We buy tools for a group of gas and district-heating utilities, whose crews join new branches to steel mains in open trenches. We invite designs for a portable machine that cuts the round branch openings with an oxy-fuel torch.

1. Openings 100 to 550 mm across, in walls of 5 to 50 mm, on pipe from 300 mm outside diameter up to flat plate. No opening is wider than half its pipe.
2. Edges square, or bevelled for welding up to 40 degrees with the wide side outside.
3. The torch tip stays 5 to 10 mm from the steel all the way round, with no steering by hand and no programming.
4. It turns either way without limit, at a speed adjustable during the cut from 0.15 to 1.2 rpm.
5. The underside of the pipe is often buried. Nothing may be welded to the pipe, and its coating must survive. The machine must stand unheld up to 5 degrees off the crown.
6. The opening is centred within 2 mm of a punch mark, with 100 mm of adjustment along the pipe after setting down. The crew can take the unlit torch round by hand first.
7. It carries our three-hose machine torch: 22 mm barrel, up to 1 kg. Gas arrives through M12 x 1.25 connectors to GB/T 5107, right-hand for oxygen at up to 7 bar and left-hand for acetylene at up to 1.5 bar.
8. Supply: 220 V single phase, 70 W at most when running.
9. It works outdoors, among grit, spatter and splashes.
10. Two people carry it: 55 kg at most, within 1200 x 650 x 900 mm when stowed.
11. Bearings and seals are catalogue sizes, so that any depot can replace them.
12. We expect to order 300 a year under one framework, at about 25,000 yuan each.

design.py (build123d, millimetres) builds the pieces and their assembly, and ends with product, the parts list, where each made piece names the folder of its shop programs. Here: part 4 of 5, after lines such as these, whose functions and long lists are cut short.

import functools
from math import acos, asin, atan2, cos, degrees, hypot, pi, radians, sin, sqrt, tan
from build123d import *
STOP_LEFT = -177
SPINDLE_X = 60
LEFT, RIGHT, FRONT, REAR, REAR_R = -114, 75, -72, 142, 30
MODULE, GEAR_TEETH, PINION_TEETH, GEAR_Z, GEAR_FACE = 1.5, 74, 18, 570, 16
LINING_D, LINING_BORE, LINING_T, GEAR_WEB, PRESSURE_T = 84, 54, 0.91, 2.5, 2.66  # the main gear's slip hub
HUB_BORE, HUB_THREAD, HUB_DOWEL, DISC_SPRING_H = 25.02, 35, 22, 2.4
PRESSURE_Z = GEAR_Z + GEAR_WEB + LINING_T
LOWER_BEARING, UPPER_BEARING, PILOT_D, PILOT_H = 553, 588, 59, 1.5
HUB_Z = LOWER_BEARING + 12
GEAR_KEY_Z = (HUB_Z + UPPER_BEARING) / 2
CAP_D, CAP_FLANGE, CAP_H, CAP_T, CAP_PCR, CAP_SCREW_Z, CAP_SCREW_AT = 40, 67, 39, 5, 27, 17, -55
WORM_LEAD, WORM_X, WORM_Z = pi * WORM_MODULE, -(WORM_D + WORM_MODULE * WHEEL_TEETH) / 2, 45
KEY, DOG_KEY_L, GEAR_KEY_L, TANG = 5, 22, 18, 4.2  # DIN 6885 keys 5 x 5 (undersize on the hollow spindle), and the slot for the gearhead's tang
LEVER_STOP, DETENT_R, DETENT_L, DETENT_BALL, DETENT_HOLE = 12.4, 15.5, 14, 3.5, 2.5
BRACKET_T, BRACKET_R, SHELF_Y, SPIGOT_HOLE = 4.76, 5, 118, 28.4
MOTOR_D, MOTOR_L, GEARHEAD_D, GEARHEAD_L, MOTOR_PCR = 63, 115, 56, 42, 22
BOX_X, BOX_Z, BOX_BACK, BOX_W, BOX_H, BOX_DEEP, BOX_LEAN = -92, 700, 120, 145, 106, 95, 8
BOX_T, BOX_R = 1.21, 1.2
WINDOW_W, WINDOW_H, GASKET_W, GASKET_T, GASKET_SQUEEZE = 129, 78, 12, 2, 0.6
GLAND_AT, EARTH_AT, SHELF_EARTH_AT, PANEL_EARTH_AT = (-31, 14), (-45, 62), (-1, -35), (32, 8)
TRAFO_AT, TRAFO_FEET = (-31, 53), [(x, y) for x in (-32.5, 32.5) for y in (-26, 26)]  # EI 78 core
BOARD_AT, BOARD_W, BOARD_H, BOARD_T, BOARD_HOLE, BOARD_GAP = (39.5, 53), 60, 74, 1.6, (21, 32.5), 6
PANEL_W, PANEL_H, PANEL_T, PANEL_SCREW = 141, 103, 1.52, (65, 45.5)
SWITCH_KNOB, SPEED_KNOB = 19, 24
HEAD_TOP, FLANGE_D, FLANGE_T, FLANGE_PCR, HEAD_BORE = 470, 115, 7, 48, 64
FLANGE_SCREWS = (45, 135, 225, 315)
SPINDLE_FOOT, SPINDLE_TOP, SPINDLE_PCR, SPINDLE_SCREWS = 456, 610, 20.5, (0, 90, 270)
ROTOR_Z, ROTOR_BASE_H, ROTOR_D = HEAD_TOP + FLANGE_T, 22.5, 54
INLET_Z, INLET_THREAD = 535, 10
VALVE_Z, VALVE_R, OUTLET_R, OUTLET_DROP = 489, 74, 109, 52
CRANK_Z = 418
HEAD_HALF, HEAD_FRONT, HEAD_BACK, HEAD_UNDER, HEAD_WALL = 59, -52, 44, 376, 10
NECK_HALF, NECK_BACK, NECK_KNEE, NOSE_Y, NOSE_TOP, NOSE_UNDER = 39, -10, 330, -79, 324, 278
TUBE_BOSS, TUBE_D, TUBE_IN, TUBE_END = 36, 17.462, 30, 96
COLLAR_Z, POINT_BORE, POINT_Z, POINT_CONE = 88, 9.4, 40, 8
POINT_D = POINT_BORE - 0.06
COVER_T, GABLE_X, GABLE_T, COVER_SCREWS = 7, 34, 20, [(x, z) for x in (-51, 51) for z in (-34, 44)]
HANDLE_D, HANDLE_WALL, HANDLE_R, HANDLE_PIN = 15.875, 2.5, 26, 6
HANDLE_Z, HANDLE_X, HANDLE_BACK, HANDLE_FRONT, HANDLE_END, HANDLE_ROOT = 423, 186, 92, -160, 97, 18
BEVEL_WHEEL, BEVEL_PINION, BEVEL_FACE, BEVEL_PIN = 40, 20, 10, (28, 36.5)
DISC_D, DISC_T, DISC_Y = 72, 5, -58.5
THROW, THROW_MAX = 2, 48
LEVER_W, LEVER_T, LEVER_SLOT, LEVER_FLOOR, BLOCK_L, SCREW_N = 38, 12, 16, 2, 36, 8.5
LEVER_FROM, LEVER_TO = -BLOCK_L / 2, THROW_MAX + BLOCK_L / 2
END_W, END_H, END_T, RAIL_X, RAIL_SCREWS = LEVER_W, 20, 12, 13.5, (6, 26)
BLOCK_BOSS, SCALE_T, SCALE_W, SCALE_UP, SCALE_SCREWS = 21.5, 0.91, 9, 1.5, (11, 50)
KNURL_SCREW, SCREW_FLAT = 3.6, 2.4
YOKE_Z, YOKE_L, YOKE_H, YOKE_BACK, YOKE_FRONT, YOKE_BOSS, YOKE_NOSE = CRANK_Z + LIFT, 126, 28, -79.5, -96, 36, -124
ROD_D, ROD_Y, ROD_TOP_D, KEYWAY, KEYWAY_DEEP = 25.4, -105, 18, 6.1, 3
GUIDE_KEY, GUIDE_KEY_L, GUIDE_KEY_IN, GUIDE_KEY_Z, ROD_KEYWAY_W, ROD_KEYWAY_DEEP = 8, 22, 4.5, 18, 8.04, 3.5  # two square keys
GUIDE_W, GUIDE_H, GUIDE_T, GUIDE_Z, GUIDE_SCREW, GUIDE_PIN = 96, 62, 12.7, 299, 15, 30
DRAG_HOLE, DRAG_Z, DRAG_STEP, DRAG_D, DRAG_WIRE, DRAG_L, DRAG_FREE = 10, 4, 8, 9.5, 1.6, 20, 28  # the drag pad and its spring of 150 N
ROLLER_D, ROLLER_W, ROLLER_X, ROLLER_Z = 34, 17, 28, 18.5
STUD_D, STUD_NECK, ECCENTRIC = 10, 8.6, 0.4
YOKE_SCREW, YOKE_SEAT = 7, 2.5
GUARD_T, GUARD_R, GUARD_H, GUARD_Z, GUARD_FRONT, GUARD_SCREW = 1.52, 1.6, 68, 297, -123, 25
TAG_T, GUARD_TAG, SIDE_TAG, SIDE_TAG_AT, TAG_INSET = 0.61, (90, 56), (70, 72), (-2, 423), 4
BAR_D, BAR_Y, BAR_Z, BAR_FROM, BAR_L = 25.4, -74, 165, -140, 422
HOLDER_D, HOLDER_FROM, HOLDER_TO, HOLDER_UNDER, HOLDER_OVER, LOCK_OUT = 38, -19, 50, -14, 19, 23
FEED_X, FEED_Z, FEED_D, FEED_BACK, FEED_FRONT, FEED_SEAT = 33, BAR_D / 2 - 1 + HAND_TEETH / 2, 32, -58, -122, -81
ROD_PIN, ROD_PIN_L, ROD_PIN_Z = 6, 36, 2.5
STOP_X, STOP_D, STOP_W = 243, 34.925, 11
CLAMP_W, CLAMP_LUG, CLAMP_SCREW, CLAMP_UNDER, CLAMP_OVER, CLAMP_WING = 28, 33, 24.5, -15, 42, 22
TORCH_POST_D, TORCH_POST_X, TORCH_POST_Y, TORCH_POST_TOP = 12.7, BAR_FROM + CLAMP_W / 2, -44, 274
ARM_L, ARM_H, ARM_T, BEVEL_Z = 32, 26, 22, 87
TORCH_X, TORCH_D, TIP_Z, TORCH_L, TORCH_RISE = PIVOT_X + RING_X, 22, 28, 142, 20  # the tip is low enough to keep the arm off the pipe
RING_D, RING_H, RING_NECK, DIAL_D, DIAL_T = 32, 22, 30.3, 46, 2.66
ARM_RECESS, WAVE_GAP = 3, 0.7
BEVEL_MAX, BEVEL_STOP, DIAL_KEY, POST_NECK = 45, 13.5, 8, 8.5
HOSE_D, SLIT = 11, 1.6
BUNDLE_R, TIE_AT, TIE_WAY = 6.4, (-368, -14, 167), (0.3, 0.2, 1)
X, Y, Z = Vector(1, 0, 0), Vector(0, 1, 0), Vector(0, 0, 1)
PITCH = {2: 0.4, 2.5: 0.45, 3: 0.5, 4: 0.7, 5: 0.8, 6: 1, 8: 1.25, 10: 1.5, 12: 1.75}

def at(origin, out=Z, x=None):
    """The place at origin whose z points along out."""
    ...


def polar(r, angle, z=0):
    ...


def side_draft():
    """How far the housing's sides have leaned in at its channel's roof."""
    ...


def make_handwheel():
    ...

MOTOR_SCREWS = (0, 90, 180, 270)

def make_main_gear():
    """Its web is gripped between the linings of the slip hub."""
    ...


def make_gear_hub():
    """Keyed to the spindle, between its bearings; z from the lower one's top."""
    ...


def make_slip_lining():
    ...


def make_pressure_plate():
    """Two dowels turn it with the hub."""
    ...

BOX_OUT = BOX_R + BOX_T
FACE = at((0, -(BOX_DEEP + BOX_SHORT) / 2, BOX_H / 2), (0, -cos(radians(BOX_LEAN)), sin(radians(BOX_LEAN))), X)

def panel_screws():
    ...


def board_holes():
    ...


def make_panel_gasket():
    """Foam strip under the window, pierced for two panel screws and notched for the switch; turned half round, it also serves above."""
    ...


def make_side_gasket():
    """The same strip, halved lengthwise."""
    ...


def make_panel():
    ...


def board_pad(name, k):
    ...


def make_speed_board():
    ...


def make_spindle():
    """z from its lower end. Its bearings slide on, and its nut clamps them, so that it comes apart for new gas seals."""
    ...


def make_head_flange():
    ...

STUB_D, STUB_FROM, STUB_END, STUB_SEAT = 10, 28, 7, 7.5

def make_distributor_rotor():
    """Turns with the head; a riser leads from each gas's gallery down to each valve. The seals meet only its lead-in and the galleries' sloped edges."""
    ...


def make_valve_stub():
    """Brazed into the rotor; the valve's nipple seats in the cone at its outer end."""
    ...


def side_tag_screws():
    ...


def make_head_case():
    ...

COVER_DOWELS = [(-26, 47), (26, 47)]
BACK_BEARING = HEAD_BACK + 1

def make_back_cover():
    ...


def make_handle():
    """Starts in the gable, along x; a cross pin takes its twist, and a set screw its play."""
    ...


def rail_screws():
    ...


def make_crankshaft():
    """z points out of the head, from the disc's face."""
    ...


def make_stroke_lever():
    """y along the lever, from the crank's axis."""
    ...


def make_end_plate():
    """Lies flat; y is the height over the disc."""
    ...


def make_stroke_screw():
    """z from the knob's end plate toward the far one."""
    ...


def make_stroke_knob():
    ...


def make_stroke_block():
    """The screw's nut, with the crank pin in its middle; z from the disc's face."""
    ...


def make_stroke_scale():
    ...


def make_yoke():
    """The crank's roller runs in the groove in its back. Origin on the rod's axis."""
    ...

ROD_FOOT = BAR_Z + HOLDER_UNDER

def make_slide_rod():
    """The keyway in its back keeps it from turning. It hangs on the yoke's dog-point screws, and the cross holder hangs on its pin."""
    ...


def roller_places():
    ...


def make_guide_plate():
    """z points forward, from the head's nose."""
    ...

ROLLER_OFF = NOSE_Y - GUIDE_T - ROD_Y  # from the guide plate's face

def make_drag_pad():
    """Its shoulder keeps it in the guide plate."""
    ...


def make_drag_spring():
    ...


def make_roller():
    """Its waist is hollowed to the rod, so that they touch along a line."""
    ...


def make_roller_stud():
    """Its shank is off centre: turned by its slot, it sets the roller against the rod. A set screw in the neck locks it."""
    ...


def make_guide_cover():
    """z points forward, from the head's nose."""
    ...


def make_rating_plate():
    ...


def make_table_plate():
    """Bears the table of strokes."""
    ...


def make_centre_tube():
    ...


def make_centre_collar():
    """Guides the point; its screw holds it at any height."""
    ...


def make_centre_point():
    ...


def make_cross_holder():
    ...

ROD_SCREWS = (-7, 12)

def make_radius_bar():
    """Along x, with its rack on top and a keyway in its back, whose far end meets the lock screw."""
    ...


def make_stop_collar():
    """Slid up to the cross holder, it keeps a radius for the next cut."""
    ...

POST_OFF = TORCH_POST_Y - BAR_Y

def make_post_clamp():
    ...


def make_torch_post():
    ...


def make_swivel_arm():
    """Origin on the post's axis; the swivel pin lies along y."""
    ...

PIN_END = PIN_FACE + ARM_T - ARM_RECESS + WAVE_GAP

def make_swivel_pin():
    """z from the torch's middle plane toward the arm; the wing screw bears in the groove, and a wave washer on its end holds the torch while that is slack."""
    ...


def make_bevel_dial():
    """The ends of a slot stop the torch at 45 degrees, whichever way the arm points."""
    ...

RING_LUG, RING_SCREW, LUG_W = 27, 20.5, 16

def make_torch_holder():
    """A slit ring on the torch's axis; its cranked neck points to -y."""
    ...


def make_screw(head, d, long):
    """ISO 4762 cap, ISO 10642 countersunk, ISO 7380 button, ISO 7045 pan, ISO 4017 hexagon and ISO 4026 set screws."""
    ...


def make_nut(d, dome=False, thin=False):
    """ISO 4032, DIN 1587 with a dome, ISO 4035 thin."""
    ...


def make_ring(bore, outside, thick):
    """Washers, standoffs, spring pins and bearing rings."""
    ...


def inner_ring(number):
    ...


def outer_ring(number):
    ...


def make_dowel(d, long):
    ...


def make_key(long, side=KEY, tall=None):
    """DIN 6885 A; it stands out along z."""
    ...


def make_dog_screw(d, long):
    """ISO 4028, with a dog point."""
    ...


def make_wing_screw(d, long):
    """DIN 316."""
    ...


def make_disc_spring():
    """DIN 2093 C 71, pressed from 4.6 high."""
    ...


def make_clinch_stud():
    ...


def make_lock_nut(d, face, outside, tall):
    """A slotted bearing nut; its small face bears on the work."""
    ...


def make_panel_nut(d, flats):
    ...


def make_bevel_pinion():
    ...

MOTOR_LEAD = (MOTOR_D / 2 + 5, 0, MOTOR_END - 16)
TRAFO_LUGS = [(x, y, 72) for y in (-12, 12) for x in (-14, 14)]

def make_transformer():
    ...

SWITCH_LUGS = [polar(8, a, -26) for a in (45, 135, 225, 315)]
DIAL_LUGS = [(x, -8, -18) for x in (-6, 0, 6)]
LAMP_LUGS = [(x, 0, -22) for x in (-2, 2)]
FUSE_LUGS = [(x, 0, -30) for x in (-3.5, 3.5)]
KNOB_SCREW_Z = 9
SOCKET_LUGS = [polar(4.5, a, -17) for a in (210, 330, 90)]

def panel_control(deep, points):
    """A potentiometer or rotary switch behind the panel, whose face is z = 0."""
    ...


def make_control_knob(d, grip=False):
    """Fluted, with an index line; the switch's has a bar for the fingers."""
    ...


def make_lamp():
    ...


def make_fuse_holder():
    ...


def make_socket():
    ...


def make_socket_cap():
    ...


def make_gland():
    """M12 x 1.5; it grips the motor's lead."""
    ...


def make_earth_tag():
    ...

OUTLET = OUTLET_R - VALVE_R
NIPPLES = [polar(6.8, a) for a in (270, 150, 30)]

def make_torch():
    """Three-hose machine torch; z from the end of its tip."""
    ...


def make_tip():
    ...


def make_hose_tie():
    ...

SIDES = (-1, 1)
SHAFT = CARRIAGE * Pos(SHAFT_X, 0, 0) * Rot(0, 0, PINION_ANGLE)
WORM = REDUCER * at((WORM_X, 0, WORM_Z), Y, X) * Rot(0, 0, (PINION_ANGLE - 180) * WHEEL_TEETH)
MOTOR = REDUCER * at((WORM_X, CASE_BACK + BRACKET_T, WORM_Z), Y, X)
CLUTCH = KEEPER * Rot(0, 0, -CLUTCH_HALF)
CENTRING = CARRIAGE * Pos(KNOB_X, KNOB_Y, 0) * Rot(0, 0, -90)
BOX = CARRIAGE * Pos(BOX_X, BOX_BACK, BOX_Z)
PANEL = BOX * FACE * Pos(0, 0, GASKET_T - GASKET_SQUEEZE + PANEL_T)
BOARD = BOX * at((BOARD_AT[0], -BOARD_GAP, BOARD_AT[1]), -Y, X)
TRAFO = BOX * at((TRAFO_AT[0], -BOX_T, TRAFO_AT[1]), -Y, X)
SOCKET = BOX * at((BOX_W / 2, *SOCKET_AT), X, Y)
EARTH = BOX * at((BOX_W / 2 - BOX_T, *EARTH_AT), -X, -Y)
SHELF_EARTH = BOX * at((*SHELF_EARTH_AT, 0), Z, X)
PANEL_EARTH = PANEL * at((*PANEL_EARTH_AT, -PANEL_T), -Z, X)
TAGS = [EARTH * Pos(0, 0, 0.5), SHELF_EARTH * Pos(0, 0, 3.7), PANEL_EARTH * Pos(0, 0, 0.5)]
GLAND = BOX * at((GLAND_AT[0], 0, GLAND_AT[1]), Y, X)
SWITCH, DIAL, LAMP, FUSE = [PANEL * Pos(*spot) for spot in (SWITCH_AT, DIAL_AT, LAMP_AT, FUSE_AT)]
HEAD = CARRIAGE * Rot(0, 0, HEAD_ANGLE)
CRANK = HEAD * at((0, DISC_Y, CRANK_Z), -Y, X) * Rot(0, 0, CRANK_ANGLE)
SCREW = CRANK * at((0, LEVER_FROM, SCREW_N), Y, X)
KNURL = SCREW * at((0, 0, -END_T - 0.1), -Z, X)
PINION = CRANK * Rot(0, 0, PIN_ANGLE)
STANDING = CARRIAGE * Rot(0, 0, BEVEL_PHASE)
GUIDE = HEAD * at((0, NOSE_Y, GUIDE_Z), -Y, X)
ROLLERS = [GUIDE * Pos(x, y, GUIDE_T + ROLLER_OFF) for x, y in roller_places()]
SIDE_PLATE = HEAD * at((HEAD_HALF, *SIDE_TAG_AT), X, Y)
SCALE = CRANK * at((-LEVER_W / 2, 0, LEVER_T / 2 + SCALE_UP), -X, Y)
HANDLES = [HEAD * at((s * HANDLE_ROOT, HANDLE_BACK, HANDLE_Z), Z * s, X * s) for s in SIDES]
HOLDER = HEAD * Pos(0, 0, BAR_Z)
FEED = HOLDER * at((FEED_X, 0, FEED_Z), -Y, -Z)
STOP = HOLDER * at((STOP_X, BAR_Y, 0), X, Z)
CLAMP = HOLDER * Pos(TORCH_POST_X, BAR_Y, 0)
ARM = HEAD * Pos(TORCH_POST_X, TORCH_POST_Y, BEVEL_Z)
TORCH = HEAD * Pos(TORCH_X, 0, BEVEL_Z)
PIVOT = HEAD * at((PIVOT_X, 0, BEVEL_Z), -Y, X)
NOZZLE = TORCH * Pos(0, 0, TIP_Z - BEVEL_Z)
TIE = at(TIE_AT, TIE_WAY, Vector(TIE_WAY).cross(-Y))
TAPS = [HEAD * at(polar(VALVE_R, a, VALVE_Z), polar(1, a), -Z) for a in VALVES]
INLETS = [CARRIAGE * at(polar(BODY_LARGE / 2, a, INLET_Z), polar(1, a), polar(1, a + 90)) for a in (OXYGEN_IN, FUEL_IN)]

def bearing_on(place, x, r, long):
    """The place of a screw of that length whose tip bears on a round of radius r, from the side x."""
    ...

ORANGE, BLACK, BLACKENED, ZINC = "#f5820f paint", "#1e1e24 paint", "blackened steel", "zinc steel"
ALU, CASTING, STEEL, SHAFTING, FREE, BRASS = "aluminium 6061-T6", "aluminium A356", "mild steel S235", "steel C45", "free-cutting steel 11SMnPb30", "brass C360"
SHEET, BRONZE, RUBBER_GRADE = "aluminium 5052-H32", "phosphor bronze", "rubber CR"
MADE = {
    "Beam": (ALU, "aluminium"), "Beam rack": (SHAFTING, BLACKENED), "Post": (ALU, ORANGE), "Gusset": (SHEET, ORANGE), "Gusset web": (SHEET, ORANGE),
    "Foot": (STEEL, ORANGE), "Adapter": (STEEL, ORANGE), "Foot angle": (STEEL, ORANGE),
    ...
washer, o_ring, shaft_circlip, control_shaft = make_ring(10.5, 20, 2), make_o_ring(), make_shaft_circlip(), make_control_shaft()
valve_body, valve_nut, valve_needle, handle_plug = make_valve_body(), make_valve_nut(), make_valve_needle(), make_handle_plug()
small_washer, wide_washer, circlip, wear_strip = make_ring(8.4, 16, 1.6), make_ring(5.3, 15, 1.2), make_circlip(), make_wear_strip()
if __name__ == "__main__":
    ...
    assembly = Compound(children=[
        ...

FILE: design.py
        BOARD * make_speed_board(),  # Speed board-1
        *[BOARD * Pos(x, y, BOARD_T) * make_screw("pan", 3, 6) for x, y in board_holes()],  # Board screw
        TRAFO * make_transformer(),  # Transformer-1
        *[TRAFO * at((x, y, -BOX_T), -Z) * make_screw("button", 4, 8) for x, y in TRAFO_FEET],  # Transformer screw
        SOCKET * make_socket(),  # Mains socket-1
        SOCKET * at((0, 0, -BOX_T), -Z) * make_panel_nut(19, 22),  # Socket nut-1
        SOCKET * make_socket_cap(),  # Socket cap-1
        EARTH * at((0, 0, -BOX_T), -Z) * make_screw("button", 4, 8),  # Earth stud-1
        SHELF_EARTH * at((0, 0, -BRACKET_T), -Z) * make_screw("button", 4, 16),  # Bracket earth stud-1
        PANEL_EARTH * Pos(0, 0, -PANEL_T) * make_clinch_stud(),  # Panel earth stud-1
        *[place * make_ring(4.3, 8, 0.5) for place in (EARTH, SHELF_EARTH, PANEL_EARTH)],  # Toothed washer
        *[place * make_earth_tag() for place in TAGS],  # Earth tag
        *[place * Pos(0, 0, 0.8) * make_nut(4) for place in TAGS],  # Earth nut
        SHELF_EARTH * Pos(0, 0, 0.5) * make_nut(4),  # Stud nut-1
        GLAND * make_gland(),  # Gland-1
        GLAND * at((0, 0, -BOX_T), -Z) * make_panel_nut(12, 15),  # Gland nut-1
        *[BOX * FACE * Rot(0, 0, turn) * make_panel_gasket() for turn in (0, 180)],  # Panel gasket
        *[BOX * FACE * Pos(s * (BOX_W / 2 - BOX_OUT - GASKET_W / 4), 0, 0) * make_side_gasket() for s in SIDES],  # Side gasket
        PANEL * Pos(0, 0, -PANEL_T) * make_panel(),  # Panel-1
        *[PANEL * Pos(x, y) * make_screw("pan", 3, 8) for x, y in panel_screws()],  # Panel screw
        SWITCH * panel_control(22, SWITCH_LUGS),  # Direction switch-1
        SWITCH * control_shaft,  # Switch shaft-1
        SWITCH * make_control_knob(SWITCH_KNOB, grip=True),  # Switch knob-1
        DIAL * panel_control(14, DIAL_LUGS),  # Potentiometer-1
        DIAL * control_shaft,  # Potentiometer shaft-1
        DIAL * make_control_knob(SPEED_KNOB),  # Speed knob-1
        *[bearing_on(place * Pos(0, 0, KNOB_SCREW_Z), -Y, 3, 5) * make_screw("set", 3, 5) for place in (SWITCH, DIAL)],  # Control screw
        *[place * make_panel_nut(9, 12) for place in (SWITCH, DIAL)],  # Control nut
        LAMP * make_lamp(),  # Lamp-1
        LAMP * at((0, 0, -PANEL_T), -Z) * make_panel_nut(7, 9),  # Lamp nut-1
        FUSE * make_fuse_holder(),  # Fuse holder-1
        FUSE * at((0, 0, -PANEL_T), -Z) * make_panel_nut(12, 14),  # Fuse nut-1

        HEAD * Pos(0, 0, SPINDLE_FOOT) * make_spindle(),  # Spindle-1
        *[HEAD * Pos(0, 0, z) * inner_ring("6005") for z in (LOWER_BEARING, UPPER_BEARING)],  # Spindle bearing inner
        *[HEAD * Pos(0, 0, z) * outer_ring("6005") for z in (LOWER_BEARING, UPPER_BEARING)],  # Spindle bearing outer
        HEAD * Pos(0, 0, HUB_Z) * make_gear_hub(),  # Gear hub-1
        HEAD * at((9.5, 0, GEAR_KEY_Z), X, Z) * make_key(GEAR_KEY_L),  # Gear key-1
        *[HEAD * Pos(0, s * HUB_DOWEL, PRESSURE_Z + PRESSURE_T - 8.1) * make_dowel(4, 8) for s in SIDES],  # Hub dowel
        *[HEAD * Pos(0, 0, z) * make_slip_lining() for z in (GEAR_Z - LINING_T, GEAR_Z + GEAR_WEB)],  # Slip lining
        HEAD * Pos(0, 0, GEAR_Z) * make_main_gear(),  # Main gear-1
        HEAD * Pos(0, 0, PRESSURE_Z) * make_pressure_plate(),  # Pressure plate-1
        HEAD * Pos(0, 0, PRESSURE_Z + PRESSURE_T) * make_disc_spring(),  # Disc spring-1
        HEAD * Pos(0, 0, PRESSURE_Z + PRESSURE_T + DISC_SPRING_H) * make_lock_nut(HUB_THREAD, 44, 52, 8),  # Hub nut-1
        HEAD * Pos(0, 0, UPPER_BEARING + 12) * make_lock_nut(25, 31.8, 38, 9),  # Spindle nut-1
        HEAD * Pos(0, 0, HEAD_TOP) * make_head_flange(),  # Head flange-1
        *[HEAD * at(polar(SPINDLE_PCR, a, SPINDLE_FOOT), -Z) * wide_washer for a in SPINDLE_SCREWS],  # Spindle washer
        *[HEAD * at(polar(SPINDLE_PCR, a, SPINDLE_FOOT - 1.2), -Z) * make_screw("cap", 5, 30) for a in SPINDLE_SCREWS],  # Spindle screw
        *[HEAD * Pos(polar(FLANGE_PCR, a, ROTOR_Z)) * make_screw("cap", 6, 16) for a in FLANGE_SCREWS],  # Flange screw
        HEAD * Pos(0, 0, ROTOR_Z) * make_distributor_rotor(),  # Distributor rotor-1
        *[place * Pos(0, 0, STUB_FROM - VALVE_R) * make_valve_stub() for place in TAPS],  # Valve stub
        *[place * valve_body for place in TAPS],  # Valve body
        *[place * valve_nut for place in TAPS],  # Valve nut
        *[place * valve_needle for place in TAPS],  # Valve needle
        HEAD * Pos(0, 0, CRANK_Z) * make_head_case(),  # Head case-1
        HEAD * Pos(0, HEAD_BACK, CRANK_Z) * make_back_cover(),  # Back cover-1
        *[HEAD * at((x, HEAD_BACK + COVER_T, CRANK_Z + z), Y) * make_screw("cap", 5, 16) for x, z in COVER_SCREWS],  # Cover screw
        *[HEAD * at((x, HEAD_BACK - 6.5, CRANK_Z + z), Y) * make_dowel(4, 10) for x, z in COVER_DOWELS],  # Cover dowel
        *[place * make_handle() for place in HANDLES],  # Handle
        *[HEAD * at((s * HANDLE_END, HANDLE_FRONT, HANDLE_Z), X * -s) * handle_plug for s in SIDES],  # Handle plug
        *[bearing_on(HEAD * Pos(s * GABLE_X, HANDLE_BACK, HANDLE_Z), Y, HANDLE_D / 2, 8) * make_screw("set", 6, 8) for s in SIDES],  # Handle screw
        *[HEAD * Pos(s * GABLE_X, HANDLE_BACK, HANDLE_Z - 16) * make_ring(3.6, HANDLE_PIN, 32) for s in SIDES],  # Handle pin
        SIDE_PLATE * make_table_plate(),  # Table plate-1
        *[SIDE_PLATE * Pos(x, y, TAG_T) * make_screw("pan", 2, 4) for x, y in side_tag_screws()],  # Table screw
        CRANK * make_crankshaft(),  # Crankshaft-1
        CRANK * Pos(0, 0, DISC_Y - HEAD_FRONT - HEAD_WALL) * inner_ring("6902"),  # Crank bearing inner-1
        CRANK * Pos(0, 0, DISC_Y - HEAD_FRONT - HEAD_WALL) * outer_ring("6902"),  # Crank bearing outer-1
        CRANK * Pos(0, 0, DISC_Y - BACK_BEARING - 8) * inner_ring("6000"),  # Tail bearing inner-1
        CRANK * Pos(0, 0, DISC_Y - BACK_BEARING - 8) * outer_ring("6000"),  # Tail bearing outer-1
        PINION * Pos(0, 0, DISC_Y) * make_bevel_pinion(),  # Bevel pinion-1
        PINION * at((-11, 0, DISC_Y + BEVEL_PIN[1]), X) * make_ring(2.4, 4, 22),  # Pinion pin-1
        HEAD * at((0.3 - HEAD_HALF, -BEVEL_PIN[1], CRANK_Z), -X) * make_screw("set", 6, 6),  # Access screw-1
        CRANK * make_stroke_lever(),  # Stroke lever-1
        *[CRANK * at((x, y, 0.07 - DISC_T), -Z) * make_screw("flat", 4, 12) for x, y in rail_screws()],  # Disc screw
        *[CRANK * at((0, y, 0), Y * s, X * -s) * make_end_plate() for y, s in ((LEVER_FROM, -1), (LEVER_TO, 1))],  # End plate
        *[CRANK * at((t * RAIL_X, y + s * (END_T - 0.07), LEVER_T / 2), Y * s) * make_screw("flat", 4, 20) for y, s in ((LEVER_FROM, -1), (LEVER_TO, 1)) for t in SIDES],  # End screw
        SCREW * make_stroke_screw(),  # Stroke screw-1
        KNURL * make_stroke_knob(),  # Stroke knob-1
        bearing_on(KNURL * Pos(0, 0, KNURL_SCREW), X, SCREW_FLAT, 4) * make_screw("set", 3, 4),  # Knob screw-1
        CRANK * Pos(0, THROW, 0) * make_stroke_block(),  # Stroke block-1
        CRANK * Pos(0, THROW, BLOCK_BOSS - 5) * make_dowel(5, 10),  # Crank pin-1
        CRANK * Pos(0, THROW, BLOCK_BOSS) * inner_ring("625"),  # Crank roller inner-1
        CRANK * Pos(0, THROW, BLOCK_BOSS) * outer_ring("625"),  # Crank roller outer-1
        SCALE * make_stroke_scale(),  # Stroke scale-1
        *[SCALE * Pos(y, SCALE_UP, SCALE_T) * make_screw("pan", 2, 4) for y in SCALE_SCREWS],  # Scale screw
        GUIDE * make_guide_plate(),  # Guide plate-1
        *[GUIDE * Pos(s * GUIDE_SCREW, 0, GUIDE_T - 0.08) * make_screw("flat", 6, 25) for s in SIDES],  # Guide screw
        *[GUIDE * Pos(s * GUIDE_PIN, 0, -8) * make_dowel(6, 16) for s in SIDES],  # Guide pin
        *[GUIDE * at((0, s * GUIDE_KEY_Z, GUIDE_T - GUIDE_KEY_IN), Z, Y) * make_key(GUIDE_KEY_L, GUIDE_KEY) for s in SIDES],  # Guide key
        GUIDE * Pos(0, 0, DRAG_Z) * make_drag_pad(),  # Drag pad-1
        GUIDE * Pos(0, 0, DRAG_Z - DRAG_L) * make_drag_spring(),  # Drag spring-1
        *[place * Pos(0, 0, -ROLLER_OFF) * make_roller_stud() for place in ROLLERS],  # Roller stud
        *[bearing_on(GUIDE * Pos(x, y + ECCENTRIC, GUIDE_T / 2), (x / ROLLER_X, 0, 0), STUD_NECK / 2, 12) * make_screw("set", 4, 12) for x, y in roller_places()],  # Stud screw
        *[place * Pos(0, 0, -4) * inner_ring("6000") for place in ROLLERS],  # Roller bearing inner
        *[place * Pos(0, 0, -4) * outer_ring("6000") for place in ROLLERS],  # Roller bearing outer
        *[place * make_roller() for place in ROLLERS],  # Roller
        *[place * Pos(0, 0, -5.22) * circlip for place in ROLLERS],  # Roller circlip
        *[place * Pos(0, 0, 4.02) * shaft_circlip for place in ROLLERS],  # Roller clip
        GUIDE * Pos(0, GUARD_Z - GUIDE_Z, 0) * make_guide_cover(),  # Guide cover-1
        *[GUIDE * at((s * (GUIDE_W / 2 + GUARD_T), t * GUARD_SCREW, GUIDE_T / 2), X * s) * make_screw("cap", 4, 8) for s in SIDES for t in SIDES],  # Guard screw
        GUIDE * Pos(0, GUARD_Z - GUIDE_Z, NOSE_Y - GUARD_FRONT) * make_rating_plate(),  # Rating plate-1
        HEAD * Pos(0, 0, TUBE_END) * make_centre_tube(),  # Centre tube-1
        bearing_on(HEAD * Pos(0, 0, NOSE_UNDER + TUBE_IN / 2), Y, TUBE_D / 2, 10) * make_screw("set", 6, 10),  # Tube screw-1
        HEAD * Pos(0, 0, COLLAR_Z) * make_centre_collar(),  # Centre collar-1
        HEAD * Pos(0, 0, POINT_Z) * make_centre_point(),  # Centre point-1
        bearing_on(HEAD * Pos(0, 0, (COLLAR_Z + TUBE_END) / 2), Y, POINT_D / 2, 8) * make_screw("cap", 4, 8),  # Point screw-1

        HEAD * Pos(0, ROD_Y, YOKE_Z) * make_yoke(),  # Yoke-1
        *[bearing_on(HEAD * Pos(0, ROD_Y, YOKE_Z + s * YOKE_SCREW), -Y, ROD_TOP_D / 2 - YOKE_SEAT, 12) * make_dog_screw(6, 12) for s in SIDES],  # Yoke screw
        HEAD * Pos(0, ROD_Y, ROD_FOOT) * make_slide_rod(),  # Slide rod-1
        HOLDER * make_cross_holder(),  # Cross holder-1
        HOLDER * at((HOLDER_FROM + 0.5, ROD_Y, ROD_PIN_Z), X) * make_ring(3.6, ROD_PIN, ROD_PIN_L),  # Rod pin-1
        *[bearing_on(HOLDER * Pos(0, ROD_Y, z), -Y, ROD_D / 2, 6) * make_screw("set", 5, 6) for z in ROD_SCREWS],  # Holder screw
        bearing_on(HOLDER * Pos(FEED_X, BAR_Y, 0), Y, BAR_D / 2 - KEYWAY_DEEP, 16) * make_wing_screw(6, 16),  # Radius lock-1
        FEED * Pos(0, 0, 0.1 - FEED_FRONT) * make_handwheel(),  # Handwheel-1
        HOLDER * Pos(BAR_FROM, BAR_Y, 0) * make_radius_bar(),  # Radius bar-1
        STOP * make_stop_collar(),  # Stop collar-1
        bearing_on(STOP * Pos(0, 0, STOP_W / 2), X, BAR_D / 2, 10) * Rot(0, 0, 90) * make_wing_screw(4, 10),  # Collar screw-1
        CLAMP * make_post_clamp(),  # Post clamp-1
        CLAMP * at((0, -CLAMP_SCREW, -11), -Z) * make_screw("cap", 5, 20),  # Clamp screw-1
        bearing_on(CLAMP * Pos(0, POST_OFF, CLAMP_WING), X, TORCH_POST_D / 2, 16) * make_wing_screw(6, 16),  # Height lock-1
        ARM * Pos(0, 0, -ARM_H / 2) * make_torch_post(),  # Torch post-1
        ARM * make_swivel_arm(),  # Swivel arm-1
        bearing_on(ARM, X, POST_NECK / 2, 6) * make_screw("set", 5, 6),  # Arm screw-1
        bearing_on(ARM * Pos(-ARM_L, 0, 0), -X, 5, 16) * make_wing_screw(5, 16),  # Bevel lock-1
        PIVOT * Pos(BEVEL_STOP, 0, RING_NECK + 0.2) * make_dowel(4, 10),  # Bevel stop-1
        PIVOT * make_swivel_pin(),  # Swivel pin-1
        PIVOT * Pos(0, 0, PIN_END - WAVE_GAP + 0.1) * make_ring(8.4, 16, 0.5),  # Swivel spring-1
        PIVOT * Pos(0, 0, PIN_END) * wide_washer,  # Swivel washer-1
        PIVOT * Pos(0, 0, PIN_END + 1.2) * make_screw("button", 5, 8),  # Swivel screw-1
        *[PIVOT * Pos(0, s * DIAL_KEY, RING_NECK + DIAL_T - 8.1) * make_dowel(3, 8) for s in SIDES],  # Dial pin
        PIVOT * Pos(0, 0, RING_NECK) * make_bevel_dial(),  # Bevel dial-1
        TORCH * make_torch_holder(),  # Torch holder-1
        TORCH * at((-LUG_W / 2, RING_SCREW, 0), -X, Z) * make_wing_screw(5, 16),  # Torch screw-1
        NOZZLE * make_torch(),  # Torch-1
        NOZZLE * make_tip(),  # Tip-1
        HEAD * TIE * make_hose_tie(),  # Hose tie-1
    ])

    BLACK_SCREWS = {
        "Rack screw": "ISO10642 M3x16", "Stop screw": "ISO4762 M5x10", "Strap screw": "ISO4762 M6x25", "Wheel screw": "ISO4026 M5x6",
        "Case screw": "ISO4762 M6x20", "Lid screw": "ISO10642 M3x12", "Lever screw": "ISO4026 M4x8", "Bracket screw": "ISO4762 M5x16", "Motor screw": "ISO10642 M4x12",
        "Cap screw": "ISO4762 M4x12", "Distributor screw": "ISO4762 M5x16", "Spindle screw": "ISO4762 M5x30", "Flange screw": "ISO4762 M6x16",
        "Cover screw": "ISO4762 M5x16", "Handle screw": "ISO4026 M6x8", "Disc screw": "ISO10642 M4x12", "End screw": "ISO10642 M4x20", "Knob screw": "ISO4026 M3x4", "Control screw": "ISO4026 M3x5",
        "Guide screw": "ISO10642 M6x25", "Guard screw": "ISO4762 M4x8", "Tube screw": "ISO4026 M6x10", "Access screw": "ISO4026 M6x6", "Holder screw": "ISO4026 M5x6",
        "Clamp screw": "ISO4762 M5x20", "Swivel screw": "ISO7380 M5x8", "Arm screw": "ISO4026 M5x6", "Stud screw": "ISO4026 M4x12", "Shaft screw": "ISO7380 M5x8",
    }
    STANDARD = {
        "Gusset bolt": "ISO4017 M10x65", "Gusset washer": "ISO7089 M10", "Gusset nut": "DIN1587 M10", "Post bolt": "ISO4017 M10x65", "Post nut": "DIN1587 M10",
        "Leg washer": "ISO7089 M8", "Jacket screw": "ISO7045 M5x16", "Jacket nut": "DIN1587 M5", "Adapter bolt": "ISO4017 M8x25", "Adapter nut": "DIN1587 M8",
        "Adapter washer": "ISO7089 M8", "Locking bolt": "ISO4017 M8x16", "Locking washer": "ISO7089 M8", "Locking nut": "DIN1587 M8",
        "Foot bolt": "ISO4017 M10x65", "Foot washer": "ISO7089 M10", "Foot nut": "DIN1587 M10", "Hub dowel": "ISO2338 4x8",
        "Jack screw": "ISO4017 M8x50", "Jack nut": "ISO4032 M8", "Plate dowel": "ISO2338 5x16", "Case dowel": "ISO2338 5x12",
        "Cam pin": "ISO2338 5x16", "Keeper screw": "ISO10642 M3x8", "Clutch washer": "DIN137 M10", "Lever pin": "ISO2338 4x8", "Phasing screw": "ISO4017 M6x16",
        "Phasing nut": "ISO4035 M10", "Box screw": "ISO7380 M4x10", "Floor nut": "CLINCH M4", "Clinch nut": "CLINCH M3",
        "Standoff": "STANDOFF M3x6", "Board screw": "ISO7045 M3x6", "Transformer screw": "ISO7380 M4x8", "Earth stud": "ISO7380 M4x8", "Bracket earth stud": "ISO7380 M4x16",
        "Earth nut": "ISO4032 M4", "Stud nut": "ISO4032 M4", "Panel screw": "ISO7045 M3x8", "Cover dowel": "ISO2338 4x10", "Table screw": "ISO7045 M2x4", "Crank pin": "ISO2338 5x10",
        "Scale screw": "ISO7045 M2x4", "Guide pin": "ISO2338 6x16", "Dial pin": "ISO2338 3x8", "Swivel spring": "DIN137 M8", "Point screw": "ISO4762 M4x8",
        # all ball bearings are sealed both sides (2RS) and greased for life
        **{f"{name} {ring}": f"BEARING {number}" for ring in ("inner", "outer") for name, number in (
            ("Pinion bearing", 6001), ("Lid bearing", 6000), ("Worm bearing", 6902), ("Steady bearing", 6001), ("Spindle bearing", 6005),
            ("Crank bearing", 6902), ("Tail bearing", 6000), ("Crank roller", 625), ("Roller bearing", 6000))},
    }

    def thread(male, d, pitch, z0, z1, x=0, y=0):
        return {"male": male, "d": d, "pitch": pitch, "from": [x, y, z0], "to": [x, y, z1]}

    def unit(name, material, finish, grams, *threads):
        return {"bought": name, "material": material, "finish": finish, "grams": grams, **({"threads": list(threads)} if threads else {})}

    def wing_screw(d, long, grams, tip=""):
        return unit(f"wing screw DIN 316 M{d}x{long}{tip}", "steel", ZINC, grams, thread(True, d, PITCH[d], 0, -long))

    GEAR_MOTOR = "DC gear motor 110 V 68 W 6000 rpm, with planetary gearbox 40:1"
    SELECTOR, POT = "rotary switch, 2 poles, forward-stop-reverse, 250 V 3 A", "potentiometer 100k linear 0.5 W"
    DETENT = "ball plunger M6 x 14 with locking patch, ball 3.5, 11 to 18 N"
    VALVE, BURNER = "angle needle valve for oxygen and fuel gas, with cone nipple, swivel nut M10x1 and a union for 6 mm hose", "three-hose machine cutting torch, nozzle mix, with tip no. 1"
    UNITS = {
        "Leg wing screw": wing_screw(8, 20, 26), "Radius lock": wing_screw(6, 16, 12), "Height lock": wing_screw(6, 16, 12),
        "Collar screw": wing_screw(4, 10, 4, ", with a brass tip"), "Torch screw": wing_screw(5, 16, 7), "Bevel lock": wing_screw(5, 16, 7),
        "Dog key": unit("parallel key DIN 6885 A 5x5x22", "steel", "steel", 4), "Gear key": unit("parallel key DIN 6885 A 5x5x18", "steel", "steel", 3),
        "Wheel pin": unit("spring pin ISO 8752 4x28", "spring steel", BLACKENED, 2), "Pinion pin": unit("spring pin ISO 8752 4x22", "spring steel", BLACKENED, 1.5),
        "Guide key": unit("square key 8x8x22, round ends", "steel", "steel", 10), "Wheel key": unit("flat key DIN 6885 part 3, A 6x4x14", "steel", "steel", 2.4),
        "Handle pin": unit("spring pin ISO 8752 6x32", "spring steel", BLACKENED, 4.5), "Rod pin": unit("spring pin ISO 8752 6x36", "spring steel", BLACKENED, 5),
        "Dog pin": unit("hardened dowel pin ISO 8734 4x12", "steel", "steel", 1.2), "Bevel stop": unit("hardened dowel pin ISO 8734 4x10", "steel", "steel", 1),
        "Roller circlip": {**unit("circlip DIN 472 26x1.2", "spring steel", BLACKENED, 1.6), "flexible": True},
        "Roller clip": {**unit("circlip DIN 471 10x1", "spring steel", BLACKENED, 0.4), "flexible": True},
        **{name: unit(f"set screw M{d}x12 with PTFE-faced pad and locking patch", "steel", BLACKENED, grams, thread(True, d, PITCH[d], 0, -12))
           for name, d, grams in (("Gib screw", 5, 1.3), ("Lower gib screw", 10, 5.5))},
        "Wear strip": unit("plain bearing strip, bronze with a PTFE face, 28 x 12 x 1.5", BRONZE, "bronze", 4),
        "Yoke screw": unit("dog-point set screw ISO 4028 M6x12", "steel", BLACKENED, 1.7, thread(True, 6, PITCH[6], 0, -8.4)),
        **dict.fromkeys(("Swivel washer", "Spindle washer", "Shaft washer"), unit("washer ISO 7093 5.3 x 15", "steel", BLACKENED, 1.4)),
        "Spindle nut": unit("bearing lock nut KMK 5 with locking screw, M25x1.5", "steel", "steel", 35, thread(False, 25, 1.5, 0, 9)),
        "Hub nut": unit("bearing lock nut KM 7, M35x1.5", "steel", "steel", 65, thread(False, HUB_THREAD, 1.5, 0, 8)),
        "Disc spring": unit("disc spring DIN 2093 C 71, 71 x 36 x 2", "spring steel", BLACKENED, 46),
        "Detent": unit(DETENT, "steel", BLACKENED, 2.2, thread(True, 6, PITCH[6], 0, DETENT_L)), "Detent ball": unit(DETENT, "steel", "steel", 0.2),
        "Shaft seal": unit("rotary shaft seal 22 x 30 x 4", "rubber NBR", "black rubber", 3),
        "Worm liner": unit("flanged bronze bush 8 x 12 x 12, flange 16 x 2", BRONZE, "bronze", 8),
        "Sleeve liner": unit("wrapped bush ISO 3547 12 x 14 x 12, bronze with a PTFE face", BRONZE, "bronze", 4),
        "Panel gasket": unit("self-adhesive closed-cell foam strip 12 x 2, cut to 140", "foam", "black rubber", 0.4),
        "Side gasket": unit("self-adhesive closed-cell foam strip 12 x 2, cut to 79 and halved lengthwise", "foam", "black rubber", 0.1),
        "Worm wheel": unit("stock worm wheel, throated, module 1.25, 30 teeth, for one start right hand, bore 22 with keyway", BRONZE, "bronze", 85),
        "Hose tie": {**unit("cable tie 4 x 100", "PA6", "white plastic", 0.6), "flexible": True},

        "Bevel wheel": unit("stock bevel gear, module 1.5, 40 teeth, ratio 2", SHAFTING, BLACKENED, 175),
        "Bevel pinion": unit("stock bevel gear, module 1.5, 20 teeth, ratio 2", SHAFTING, BLACKENED, 50),
        "Motor case": unit(GEAR_MOTOR, "steel", "#30323a paint", 1600, *[thread(False, 4, 0.7, 0, 9, *tuple(polar(MOTOR_PCR, a))[:2]) for a in MOTOR_SCREWS]),
        "Motor armature": unit(GEAR_MOTOR, "steel", "copper", 480), "Gearhead output": unit(GEAR_MOTOR, "steel", "steel", 220),
        "Oxygen inlet": unit("oxygen hose connector GB/T 5107, M12x1.25 right hand, with nut and tail, taper stud M10x1 DIN 158", "brass", "brass", 38, thread(True, INLET_THREAD, 1, 0, -8)),
        "Fuel inlet": unit("fuel gas hose connector GB/T 5107, M12x1.25 left hand, with nut and tail, taper stud M10x1 DIN 158", "brass", "brass", 38, thread(True, INLET_THREAD, 1, 0, -8)),
        "Gas seal": {"bought": "ORING 54x2.5", "material": "rubber FKM"},  # squeezed 14%, with oxygen-safe grease
        "Valve body": unit(VALVE, "brass", "brass", 95, thread(False, 8, 1, 60, 42)), "Valve nut": unit(VALVE, "brass", "brass", 10, thread(False, STUB_D, 1, 0, 10)),
        "Valve needle": unit(VALVE, "brass", "brass", 50, thread(True, 8, 1, 63, 45)),
        "Torch": unit(BURNER, "brass", "brass", 300), "Tip": unit(BURNER, "copper", "copper", 25),
        "Handle plug": unit("ribbed tube plug, 16 mm", "LDPE", "black plastic", 2),
        "Transformer": unit("transformer EI 78/40.5, 220 V to 80 V, 70 VA, with thermal fuse", "steel", "#4a4d52 paint", 1600, *[thread(False, 4, 0.7, 0, 10, x, y) for x, y in TRAFO_FEET]),
        "Mains socket": unit("round mains socket, 3 pins, screw lock, 250 V 10 A", "zinc", "chrome", 25, thread(True, 19, 1, 0, -13), thread(True, 19, 1, 2, 12)),
        "Socket nut": unit("panel nut M19x1", "brass", "chrome", 3, thread(False, 19, 1, 0, 2.2)),
        "Socket cap": unit("dust cap M19x1", "PA6", "black plastic", 3, thread(False, 19, 1, 2, 12.5)),
        "Toothed washer": unit("toothed lock washer DIN 6798 A 4.3", "spring steel", ZINC, 0.2),
        "Earth tag": unit("ring terminal M4", "brass", "brass", 0.5),
        "Gland": {"bought": "GLAND M12", "finish": "black plastic"}, "Gland nut": unit("gland lock nut M12x1.5", "brass", ZINC, 1.5, thread(False, 12, 1.5, 0, 2.2)),
        "Panel earth stud": {"bought": "STUD M4x8", "finish": MADE["Panel"][1]},
        "Direction switch": unit(SELECTOR, "bakelite", "black plastic", 22, thread(True, 9, 0.75, 0, 4)), "Switch shaft": unit(SELECTOR, "steel", ZINC, 6),
        "Potentiometer": unit(POT, "steel", ZINC, 18, thread(True, 9, 0.75, 0, 4)), "Potentiometer shaft": unit(POT, "steel", ZINC, 6),
        **{name: unit(f"control knob {d} mm for a shaft of 6, with brass insert", "bakelite", "black plastic", grams,
                      {"male": False, "d": 3, "pitch": 0.5, "from": [0, -d / 2, KNOB_SCREW_Z], "to": [0, -2.6, KNOB_SCREW_Z]})
           for name, d, grams in (("Switch knob", SWITCH_KNOB, 4), ("Speed knob", SPEED_KNOB, 7))},
        "Control nut": unit("panel nut M9x0.75", "brass", ZINC, 1, thread(False, 9, 0.75, 0, 2.2)),
        "Lamp": unit("neon indicator lamp 110 V 0.1 W, M7", "PC", "#b0222c plastic", 3, thread(True, 7, 0.75, 0, -8)),
        "Lamp nut": unit("panel nut M7x0.75", "brass", ZINC, 0.5, thread(False, 7, 0.75, 0, 2.2)),
        "Fuse holder": unit("panel fuse holder 5x20, with slow fuse 250 V 0.4 A", "bakelite", "black plastic", 8, thread(True, 12, 1, 0, -10)),
        "Fuse nut": unit("panel nut M12x1", "PA6", "black plastic", 0.5, thread(False, 12, 1, 0, 2.2)),
    }

    def each(name, *numbers):
        """Copies by number; one number gives all up to it."""
        return [f"{name}-{k}" for k in (range(1, numbers[0] + 1) if len(numbers) == 1 else range(numbers[0], numbers[1] + 1))]

    def one(*names):
        return [name if name[-1].isdigit() else f"{name}-1" for name in names]

    def where(place, *point):
        return [round(v, 3) for v in (place * Pos(*point)).position] if point else [round(v, 3) for v in place.position]

    def way(place, direction=Z):
        return [round(v, 6) for v in (place * Pos(direction)).position - place.position]

    def joint(name, kind, on, moves, place, direction=Z, **more):
        return {"name": name, "type": kind, "on": on, "moves": moves, "at": where(place), "axis": way(place, direction), **more}

    def put(copies, place=Pos(), direction=Z, travel=30, **more):
        return {"put": one(*([copies] if isinstance(copies, str) else copies)) if copies[0] != "@" else [copies], "from": way(place, direction), "travel": travel, **more}

    def steer(copies, place, *moves):
        """Several straight moves, from its place outward."""
        return {"put": one(*copies), "path": [way(place, move) for move in moves]}

    def group(name, first, *steps):
        return {"group": name, "steps": [{"put": one(*first) if isinstance(first, list) else one(first)}, *steps]}

    def rings(name, k=1):
        return [f"{name} inner-{k}", f"{name} outer-{k}"]

    def lead(d, finish, *points):
        """A cable or hose through (body, place, point) and, if a fourth is given, in that direction."""
        return {"d": d, "finish": finish, "through": [[body, where(place, *point), *[way(place, Vector(v).normalized()) for v in heading]] for body, place, point, *heading in points]}

    def leg_steps(k):
        s, world = SIDES[k], Pos()
        jackets = lambda first: [put(f"{kind}-{2 * k + t}", world, -Z, 70) for t in (1, 2) for kind in [first]]
        bolts = lambda skip: [put(each("Jacket screw", 12 * k + skip + 1, 12 * k + skip + 6), world, X * s), put(each("Jacket nut", 12 * k + skip + 1, 12 * k + skip + 6), world, X * -s)]
        pair = lambda name: each(name, 2 * k + 1, 2 * k + 2)
        return [
            group(f"corner {k + 1}", f"Gusset web-{k + 1}", put(f"Gusset-{2 * k + 1}", world, -Y)),
            put(f"@corner {k + 1}", world, -Y, 60), put(f"Post-{k + 1}", world, Y, 60), put(f"Gusset-{2 * k + 2}", world, Y),
            put(each("Gusset bolt", 3 * k + 1, 3 * k + 3), world, Y, 80), put(each("Gusset washer", 3 * k + 1, 3 * k + 3) + [f"Gusset washer-{7 + k}"], world, -Y),
            put(each("Gusset nut", 3 * k + 1, 3 * k + 3), world, -Y), put(f"Post bolt-{k + 1}", world, -Y, 80), put(f"Post nut-{k + 1}", world, Y),
            put(f"Leg washer-{k + 1}", world, X * s), put(f"Leg wing screw-{k + 1}", world, X * s),
            group(f"adapter {k + 1}", f"Adapter-{k + 1}", *jackets("Adapter jacket"), *bolts(6)),
            group(f"foot {k + 1}", f"Foot-{k + 1}", put(f"Foot angle-{k + 1}", world, X * s), *jackets("Foot jacket"), *bolts(0),
                  put(pair("Locking washer"), world, X * s), put(pair("Locking bolt"), world, X * s), put(pair("Locking nut"), world, X * -s), put(f"@adapter {k + 1}", world, X * -s, 40),
                  put(each("Adapter washer", 4 * k + 1, 4 * k + 2), world, X * s), put(pair("Adapter bolt"), world, X * s),
                  put(each("Adapter washer", 4 * k + 3, 4 * k + 4), world, X * -s), put(pair("Adapter nut"), world, X * -s),
                  group(f"jack {k + 1}", f"Jack screw-{k + 1}", put(f"Jack nut-{2 * k + 1}", world, Y)), put(f"@jack {k + 1}", world, -Y), put(f"Jack nut-{2 * k + 2}", world, Y, 15)),
            put(f"@foot {k + 1}", world, X * -s, 60), put(pair("Foot bolt"), world, X * s, 80),
            *[put([f"Foot washer-{4 * k + n}", f"Foot washer-{4 * k + n + 2}"], world, X * -s) for n in (1, 2)], put(pair("Foot nut"), world, X * -s),
        ]

    W = Pos()
    order = [
        {"put": ["Beam-1"]}, put("Beam rack", W, Y), put(each("Rack screw", 2), W, Y), *leg_steps(0), *leg_steps(1),
        group("carriage", "Housing", put(each("Wear strip", 6), W, -Z, 50), put("Shaft seal"), put(each("Case dowel", 2)), put("Reducer case"), put(each("Case screw", 4), W, -Z, 70),
              put(each("Plate dowel", 2), W, -Z), put("Hand pinion-1", W, -Z, 100), put("Centring knob"), put("Wheel screw-1", CENTRING, X)),
        put("@carriage", W, Z, 60), *[step for k in (1, 2) for step in (group(f"strap {k}", f"Strap-{k}", put(f"Wear strip-{6 + k}")), put(f"@strap {k}", W, -Z))],
        put(each("Strap screw", 4), W, -Z), put(each("Lower gib screw", 2), W, -Z), put(each("Gib screw", 2), W, -Y), put(each("Stop screw", 2)),
        group("block", "Stroke block", put("Crank pin", CRANK), put(rings("Crank roller"), CRANK), put("Stroke screw", SCREW, Z, 110)),
        group("crank", "Crankshaft", put("Stroke lever", CRANK), put(each("Disc screw", 4), CRANK, -Z), put("@block", CRANK), put("End plate-1", CRANK, -Y), put("End plate-2", CRANK, Y),
              put(each("End screw", 2), CRANK, -Y), put(each("End screw", 3, 4), CRANK, Y), put("Stroke knob", KNURL), put("Knob screw", KNURL, X),
              put("Stroke scale", SCALE), put(each("Scale screw", 2), SCALE)),
        group("rotor", "Distributor rotor", put(each("Gas plug", 3, 5), W, -Z), *[put(f"Valve stub-{k}", tap) for k, tap in enumerate(TAPS, 1)]),
        group("spindle", "Spindle", put("Head flange", W, Z, 150), put("@rotor", W, Z, 140), put("Fixed shaft", W, Z, 200), put(rings("Steady bearing"), W, -Z, 45),
              put(each("Spindle washer", 3), W, -Z), put(each("Spindle screw", 3), W, -Z, 35), put("Bevel wheel", W, -Z), put("Wheel pin", STANDING, X, 40)),
        group("body", "Distributor body", put("Gas plug-1"), put("Gas plug-2", INLETS[1]), put(each("Gas seal", 5), W, Z, 60), put("Oxygen inlet", INLETS[0]), put("Fuel inlet", INLETS[1]),
              put("Bottom plate"), put(each("Distributor screw", 4)), put(rings("Spindle bearing"))),
        group("pinion shaft", "Pinion shaft", put(rings("Pinion bearing"), W, -Z), put("Dog key", SHAFT, X)),
        group("gear", "Gear hub", put(each("Hub dowel", 2)), put("Slip lining-1"), put("Main gear"), put("Slip lining-2"), put("Pressure plate"), put("Disc spring"), put("Hub nut")),
        group("head", "Head case", put("@crank", CRANK, Z, 120), put(rings("Crank bearing"), HEAD, Y, 110), put("Bevel pinion", HEAD, Y, 100), put("Pinion pin", HEAD, -X, 75),
              put("Access screw", HEAD, -X), put(rings("Tail bearing"), HEAD, Y), put(each("Cover dowel", 2), HEAD, Y), put("Back cover", HEAD, Y), put(each("Cover screw", 4), HEAD, Y),
              put("@spindle", W, Z, 70), put(each("Flange screw", 4)), put("@body", W, Z, 170), put("@pinion shaft", W, Z, 40), put("Gear key", HEAD, X), put("@gear", W, Z, 130),
              put(rings("Spindle bearing", 2), W, Z, 80), put("Spindle nut", W, Z, 70)),
        put("@head", W, -Z, 160), steer(each("Plate screw", 3), W, Z * -24, Y * -150), steer(each("Plate screw", 4, 5), W, Z * -50, Y * 200),
        put("Phasing cap", W, Z, 60), put(each("Cap screw", 3)), put("Phasing nut"), put("Phasing screw", W, polar(1, CAP_SCREW_AT)),
        group("nose", "Worm bush", put("Worm liner", W, Y)), put("@nose", W, Y, 90), put("Clutch spring", W, Z, 90), group("dog", "Dog", put(each("Dog pin", 2))), put("@dog", W, Z, 70),
        group("cam", "Clutch cam", put("Cam pin", CLUTCH, -Z)), put("@cam", CLUTCH), put("Keeper", CLUTCH), put(each("Keeper screw", 2), CLUTCH), put("Clutch washer", CLUTCH),
        group("lever", "Clutch lever", put("Lever pin", CLUTCH, -Z)), put("@lever", CLUTCH), put("Lever screw", CLUTCH, -X), put(["Detent", "Detent ball"], CLUTCH),
        group("wheel", "Wheel sleeve", put("Sleeve liner-1", W, -Z), put("Sleeve liner-2"), put("Wheel key", SHAFT, X), put("Worm wheel")), put("@wheel", W, Z, 50), put(rings("Lid bearing")),
        put("Shaft washer"), put("Shaft screw"), put("Reducer lid"), put(each("Lid screw", 3)),
        put("Worm", W, Y, 90, lead=WORM_LEAD, at=where(WORM)), put(rings("Worm bearing"), W, Y),
        group("front", "Box front", put(each("Clinch nut", 4), PANEL, -Z, 100)),
        group("box", "Control box", steer(each("Floor nut", 4), W, Z * 30, Y * -110), put(each("Standoff", 4), W, Y), put("@front", W, -Y, 100),
              put("Gland", GLAND), steer(["Gland nut"], W, Y * -15, Z * 30, Y * -110),
              group("bracket", "Motor bracket", put("Bracket earth stud", W, -Z, 90), put("Toothed washer-2"), put("Stud nut")),
              put("@bracket", W, -Z), put(each("Box screw", 4), W, -Z, 90), *[steer([copy], W, Z * 30, Y * -110) for copy in ("Earth tag-2", "Earth nut-2")],
              put(["Motor case", "Motor armature", "Gearhead output"], W, Y, 100), put(each("Motor screw", 4), W, -Y)),
        put("@box", W, Y), put(each("Bracket screw", 3), W, Y, 170),
        steer(["Transformer"], W, Y * -12, X * 10, Y * -100), put(each("Transformer screw", 4), W, Y),
        steer(["Speed board"], W, Y * -52, X * -8, Y * -70), put(each("Board screw", 4), W, -Y, 110),
        put("Mains socket", SOCKET), put("Socket nut", SOCKET, -Z), put("Socket cap", SOCKET), put("Earth stud", SOCKET), put("Toothed washer", EARTH), put("Earth tag", EARTH), put("Earth nut", EARTH),
        group("panel", "Panel", put("Panel earth stud", PANEL, Z, 12), *[put(copy, PANEL_EARTH) for copy in ("Toothed washer-3", "Earth tag-3", "Earth nut-3")],
              put(["Direction switch", "Switch shaft"], PANEL, -Z), put(["Potentiometer", "Potentiometer shaft"], PANEL, -Z), put(each("Control nut", 2), PANEL),
              put(["Switch knob", "Speed knob"], PANEL), put(each("Control screw", 2), PANEL, -Y, 15),
              put("Lamp", PANEL), put("Lamp nut", PANEL, -Z), put("Fuse holder", PANEL, Z, 40), put("Fuse nut", PANEL, -Z, 40)),
        *[put(copy, PANEL) for copy in each("Panel gasket", 2) + each("Side gasket", 2)], put("@panel", PANEL, Z, 45), put(each("Panel screw", 4), PANEL),
        *[put([f"Valve body-{k}", f"Valve nut-{k}", f"Valve needle-{k}"], tap) for k, tap in enumerate(TAPS, 1)],
        put("Table plate", SIDE_PLATE), put(each("Table screw", 4), SIDE_PLATE), put("Centre tube", W, -Z, 35), put("Tube screw", HEAD, Y),
        put("Centre collar", W, -Z), put("Centre point", W, -Z, 110), put("Point screw", HEAD, Y),
        put("Drag spring", GUIDE), put("Drag pad", GUIDE), put("Guide plate", GUIDE), put(each("Guide pin", 2), GUIDE), put(each("Guide screw", 2), GUIDE), put(each("Guide key", 2), GUIDE),
        put(each("Roller stud", 4), GUIDE), put(each("Stud screw", 2), GUIDE, -X), put(each("Stud screw", 3, 4), GUIDE, X),
        *[step for k in range(1, 5) for step in (group(f"roller {k}", f"Roller-{k}", put(rings("Roller bearing", k), GUIDE, -Z), put(f"Roller circlip-{k}", GUIDE, -Z)),
                                                 put(f"@roller {k}", GUIDE), put(f"Roller clip-{k}", GUIDE))],
        put("Yoke", GUIDE), put("Slide rod", W, -Z, 190), put(each("Yoke screw", 2), GUIDE),
        put("Guide cover", GUIDE, Z, 50), put(each("Guard screw", 2), GUIDE, -X), put(each("Guard screw", 3, 4), GUIDE, X), put("Rating plate", GUIDE),
        group("holder", "Cross holder", put("Radius bar", HEAD, X, 200), put("Hand pinion-2", HEAD, Y, 100), put("Handwheel", FEED), put("Wheel screw-2", FEED, X), put("Radius lock", HEAD, Y)),
        put("@holder", W, -Z, 40), put("Rod pin", HEAD, -X, 45), put(each("Holder screw", 2), GUIDE), put("Stop collar", HEAD, X, 55), put("Collar screw"),
        put("Post clamp", HEAD, -X, 35), put("Clamp screw", W, -Z),
        group("post", "Torch post", put("Swivel arm", W, -Z), put("Arm screw", HEAD, X), put("Bevel stop", HEAD, Y)), put("@post", W, -Z, 135), put("Height lock", HEAD, X, 20),
        group("torch", "Torch holder", put(each("Dial pin", 2), PIVOT), put("Bevel dial", PIVOT), put("Swivel pin", PIVOT), put(["Torch", "Tip"], W, Z, 75), put("Torch screw", HEAD, -X)),
        put("@torch", HEAD, Y), put("Swivel spring", PIVOT), put("Swivel washer", PIVOT), put("Swivel screw", PIVOT), put("Bevel lock", HEAD, -X),
        *[step for k, s in enumerate(SIDES, 1) for step in (put(f"Handle-{k}", HEAD, X * s), put(f"Handle pin-{k}", W, -Z, 45), put(f"Handle screw-{k}", HEAD, Y),
                                                              put(f"Handle plug-{k}", HEAD, X * -s, 15))],
        {"put": ["Hose tie-1"], "in_place": "tied"},
    ]

    # Red, black and blue torch hoses: down from the valves, once round the coil, through the tie, and into the torch.
    # The coil turns with the head and gives its slack to the radius bar. It hangs so for carrying; for a cut it is hung on the handle, clear of the pipe
    tied = [tuple(where(TIE, *polar(BUNDLE_R, angle))) for angle in (300, 180, 60)]
    HOSES = [("#b23a55 rubber", [(-88, -62, 367), (-74, -85, 303), (-72, -108, 216), (-95, -112, 137), (-150, -98, 64), (-235, -76, 17), (-327, -52, 15), (-375, -30, 86), tied[0], (-293, -17, 243), (-230, -13, 259), (-170, -9, 234)]),
             ("#2c2c3a rubber", [(-117, 10, 356), (-139, 24, 257), (-173, 34, 161), (-202, 26, 83), (-241, -6, 24), (-291, -32, 11), (-356, -38, 38), (-384, -36, 108), tied[1], (-302, -4, 249), (-236, 1, 265), (-178, 4, 238)]),
             ("#2f62b0 rubber", [(-102, 50, 346), (-124, 50, 249), (-154, 48, 173), (-209, 40, 84), (-256, 25, 42), (-302, 12, 26), (-357, 0, 45), (-373, -14, 112), tied[2], (-300, 11, 255), (-238, 15, 273), (-166, 13, 248)])]
    hoses = [lead(HOSE_D, finish, ("head", tap, (OUTLET_DROP, 0, OUTLET), X), *[("head", HEAD, p) for p in points[:-1]], ("bar", HEAD, points[-1]),
                  ("torch", NOZZLE, (nipple.X, nipple.Y, TORCH_L), -Z)) for (finish, points), tap, nipple in zip(HOSES, TAPS, NIPPLES)]

    def wire(finish, start, end, *between):
        """A core of 0.75 mm2 inside the control box, from terminal to terminal."""
        return lead(2, finish + " plastic", ("carriage", *start), *[("carriage", BOX, p) for p in between], ("carriage", *end))

    def pad(name, k):
        return BOARD, (*board_pad(name, k), BOARD_T)

    # Rails: 220 V AC 0.32 A from the mains socket, through the fuse, to the transformer; 80 V AC 0.88 A from the transformer to J1 of the speed board.
    # The board's bridge keeps 112 V DC in its reservoir during a cut, 99 V at the motor's full load; a zener makes 12 V 8 mA for the timer.
    # The chopper gives 12 to 110 V DC at J2: 0.3 A where the gear's hub slips, 3 A for a start. That goes through the direction
    # switch, whose middle position stops the drive, and the motor's lead to the motor. The lamp is on J3, the potentiometer on J4.
    # The mains is cut by the stop switch in the supply lead, or at its plug. The box is earthed from the socket's third pin; panel, bracket and motor each have a wire from there.
    # The worm holds the head: there is no brake, encoder, sensor or fan.
    CORES = (BOX, (GLAND_AT[0], -22, GLAND_AT[1]))  # where the motor's lead is stripped
    wires = [
        wire("brown", (SOCKET, SOCKET_LUGS[0]), (FUSE, FUSE_LUGS[1]), (46, -54, 40), (52, -44, 62)),
        wire("brown", (FUSE, FUSE_LUGS[0]), (TRAFO, TRAFO_LUGS[3]), (36, -48, 84), (14, -60, 88), (-8, -76, 78)),
        wire("blue", (SOCKET, SOCKET_LUGS[1]), (TRAFO, TRAFO_LUGS[2]), (40, -46, 36), (18, -60, 50), (-8, -78, 54), (-34, -79, 56)),
        wire("green", (SOCKET, SOCKET_LUGS[2]), (TAGS[0], (11, 0, 0.8)), (48, -54, 42), (54, -58, 54)),
        wire("green", (TAGS[0], (9, 0, 0.8)), (TAGS[1], (11, 0, 0.8)), (52, -62, 50), (36, -56, 36), (22, -42, 16)),
        wire("green", (TAGS[0], (10, 0, 0.8)), (TAGS[2], (11, 0, 0.8)), (60, -60, 60), (52, -70, 58)),
        wire("green", (TAGS[1], (9, 0, 0.8)), CORES, (6, -44, 14), (-14, -42, 14)),
        *[wire("red", (TRAFO, TRAFO_LUGS[k]), pad("J1", k), (-30 + 20 * k, -80 + 2 * k, 46 - 8 * k), (12 + 4 * k, -65, 56 - 12 * k), (17, -36, 72 - 8 * k)) for k in (0, 1)],
        *[wire(colour, pad("J2", k), (SWITCH, SWITCH_LUGS[3 * k]), (16, -32, 38 - 8 * k), (13, -56, 24 - 8 * k), (-14, -62, 24 - 9 * k)) for k, colour in enumerate(("red", "black"))],
        *[wire("yellow", pad("J3", k), (LAMP, LAMP_LUGS[k]), (20 + 2 * k, -32, 58 - 7 * k), (16 + 4 * k, -50, 68)) for k in (0, 1)],
        *[wire("white", pad("J4", k / 2), (DIAL, DIAL_LUGS[k]), (58 - 3 * k, -30, 39 - 4 * k), (28 + 5 * k, -50, 22)) for k in (0, 1, 2)],  # clockwise is faster
        *[wire(colour, (SWITCH, SWITCH_LUGS[1 + k]), CORES, (-46 + 4 * k, -61, 17 - 5 * k), (-36, -42, 14 - 2 * k)) for k, colour in enumerate(("red", "black"))],
        lead(5.5, "black rubber", ("carriage", *CORES, Y), ("carriage", GLAND, (0, 0, -8), Z), ("carriage", GLAND, (0, 0, 22), Z), ("carriage", BOX, (-8, 56, 10)),
             ("carriage", BOX, (42, 68, -2)), ("carriage", BOX, (66, 70, -26)), ("carriage", MOTOR, MOTOR_LEAD, -X)),
    ]

    tether = lead(1.5, "black plastic", *[("carriage", SOCKET, (0, -drop, out)) for drop, out in ((16, 1), (23, 1.8), (27, 7), (23, 12.2), (12.5, 13))])  # keeps the socket's cap

    def planned(name):
        """The threads that the machines cut in a made piece."""
        make = globals().get("make_" + name.lower().replace(" ", "_"))
        return [thread(f["male"], f["d"], f["pitch"], f["z0"], f["z1"]) if f["kind"] == "thread" else
                {"male": False, "d": f["d"], "pitch": f["pitch"], "from": list(f["at"]), "to": list(Vector(f["at"]) + Vector(f["way"]) * f["depth"])}
                for f in make().features if f["kind"] in ("thread", "tap")]

    CENTRING_TRAVEL = SPINDLE_X + LEFT + side_draft() - STOP_LEFT - 4.25
    SHOWN_FEED = 280
    product = {
        "name": "FK90D automatic pipe hole cutter",
        "yearly": 300,
        "pieces": {
            **{name: {"folder": name.lower().replace(" ", "_"), "material": material, "finish": finish, **({"threads": planned(name)} if planned(name) else {})}
               for name, (material, finish) in MADE.items()},
            # screws that aren't slackened to set the machine go in with medium thread locker
            **{name: {"bought": size, "finish": BLACKENED} for name, size in BLACK_SCREWS.items()},
            **{name: {"bought": size} for name, size in STANDARD.items()},
            "Plate screw": {"bought": "ISO4762 M6x20", "finish": ORANGE},
            **UNITS,
        },
        "bodies": {
            "frame": ["Beam-1"],
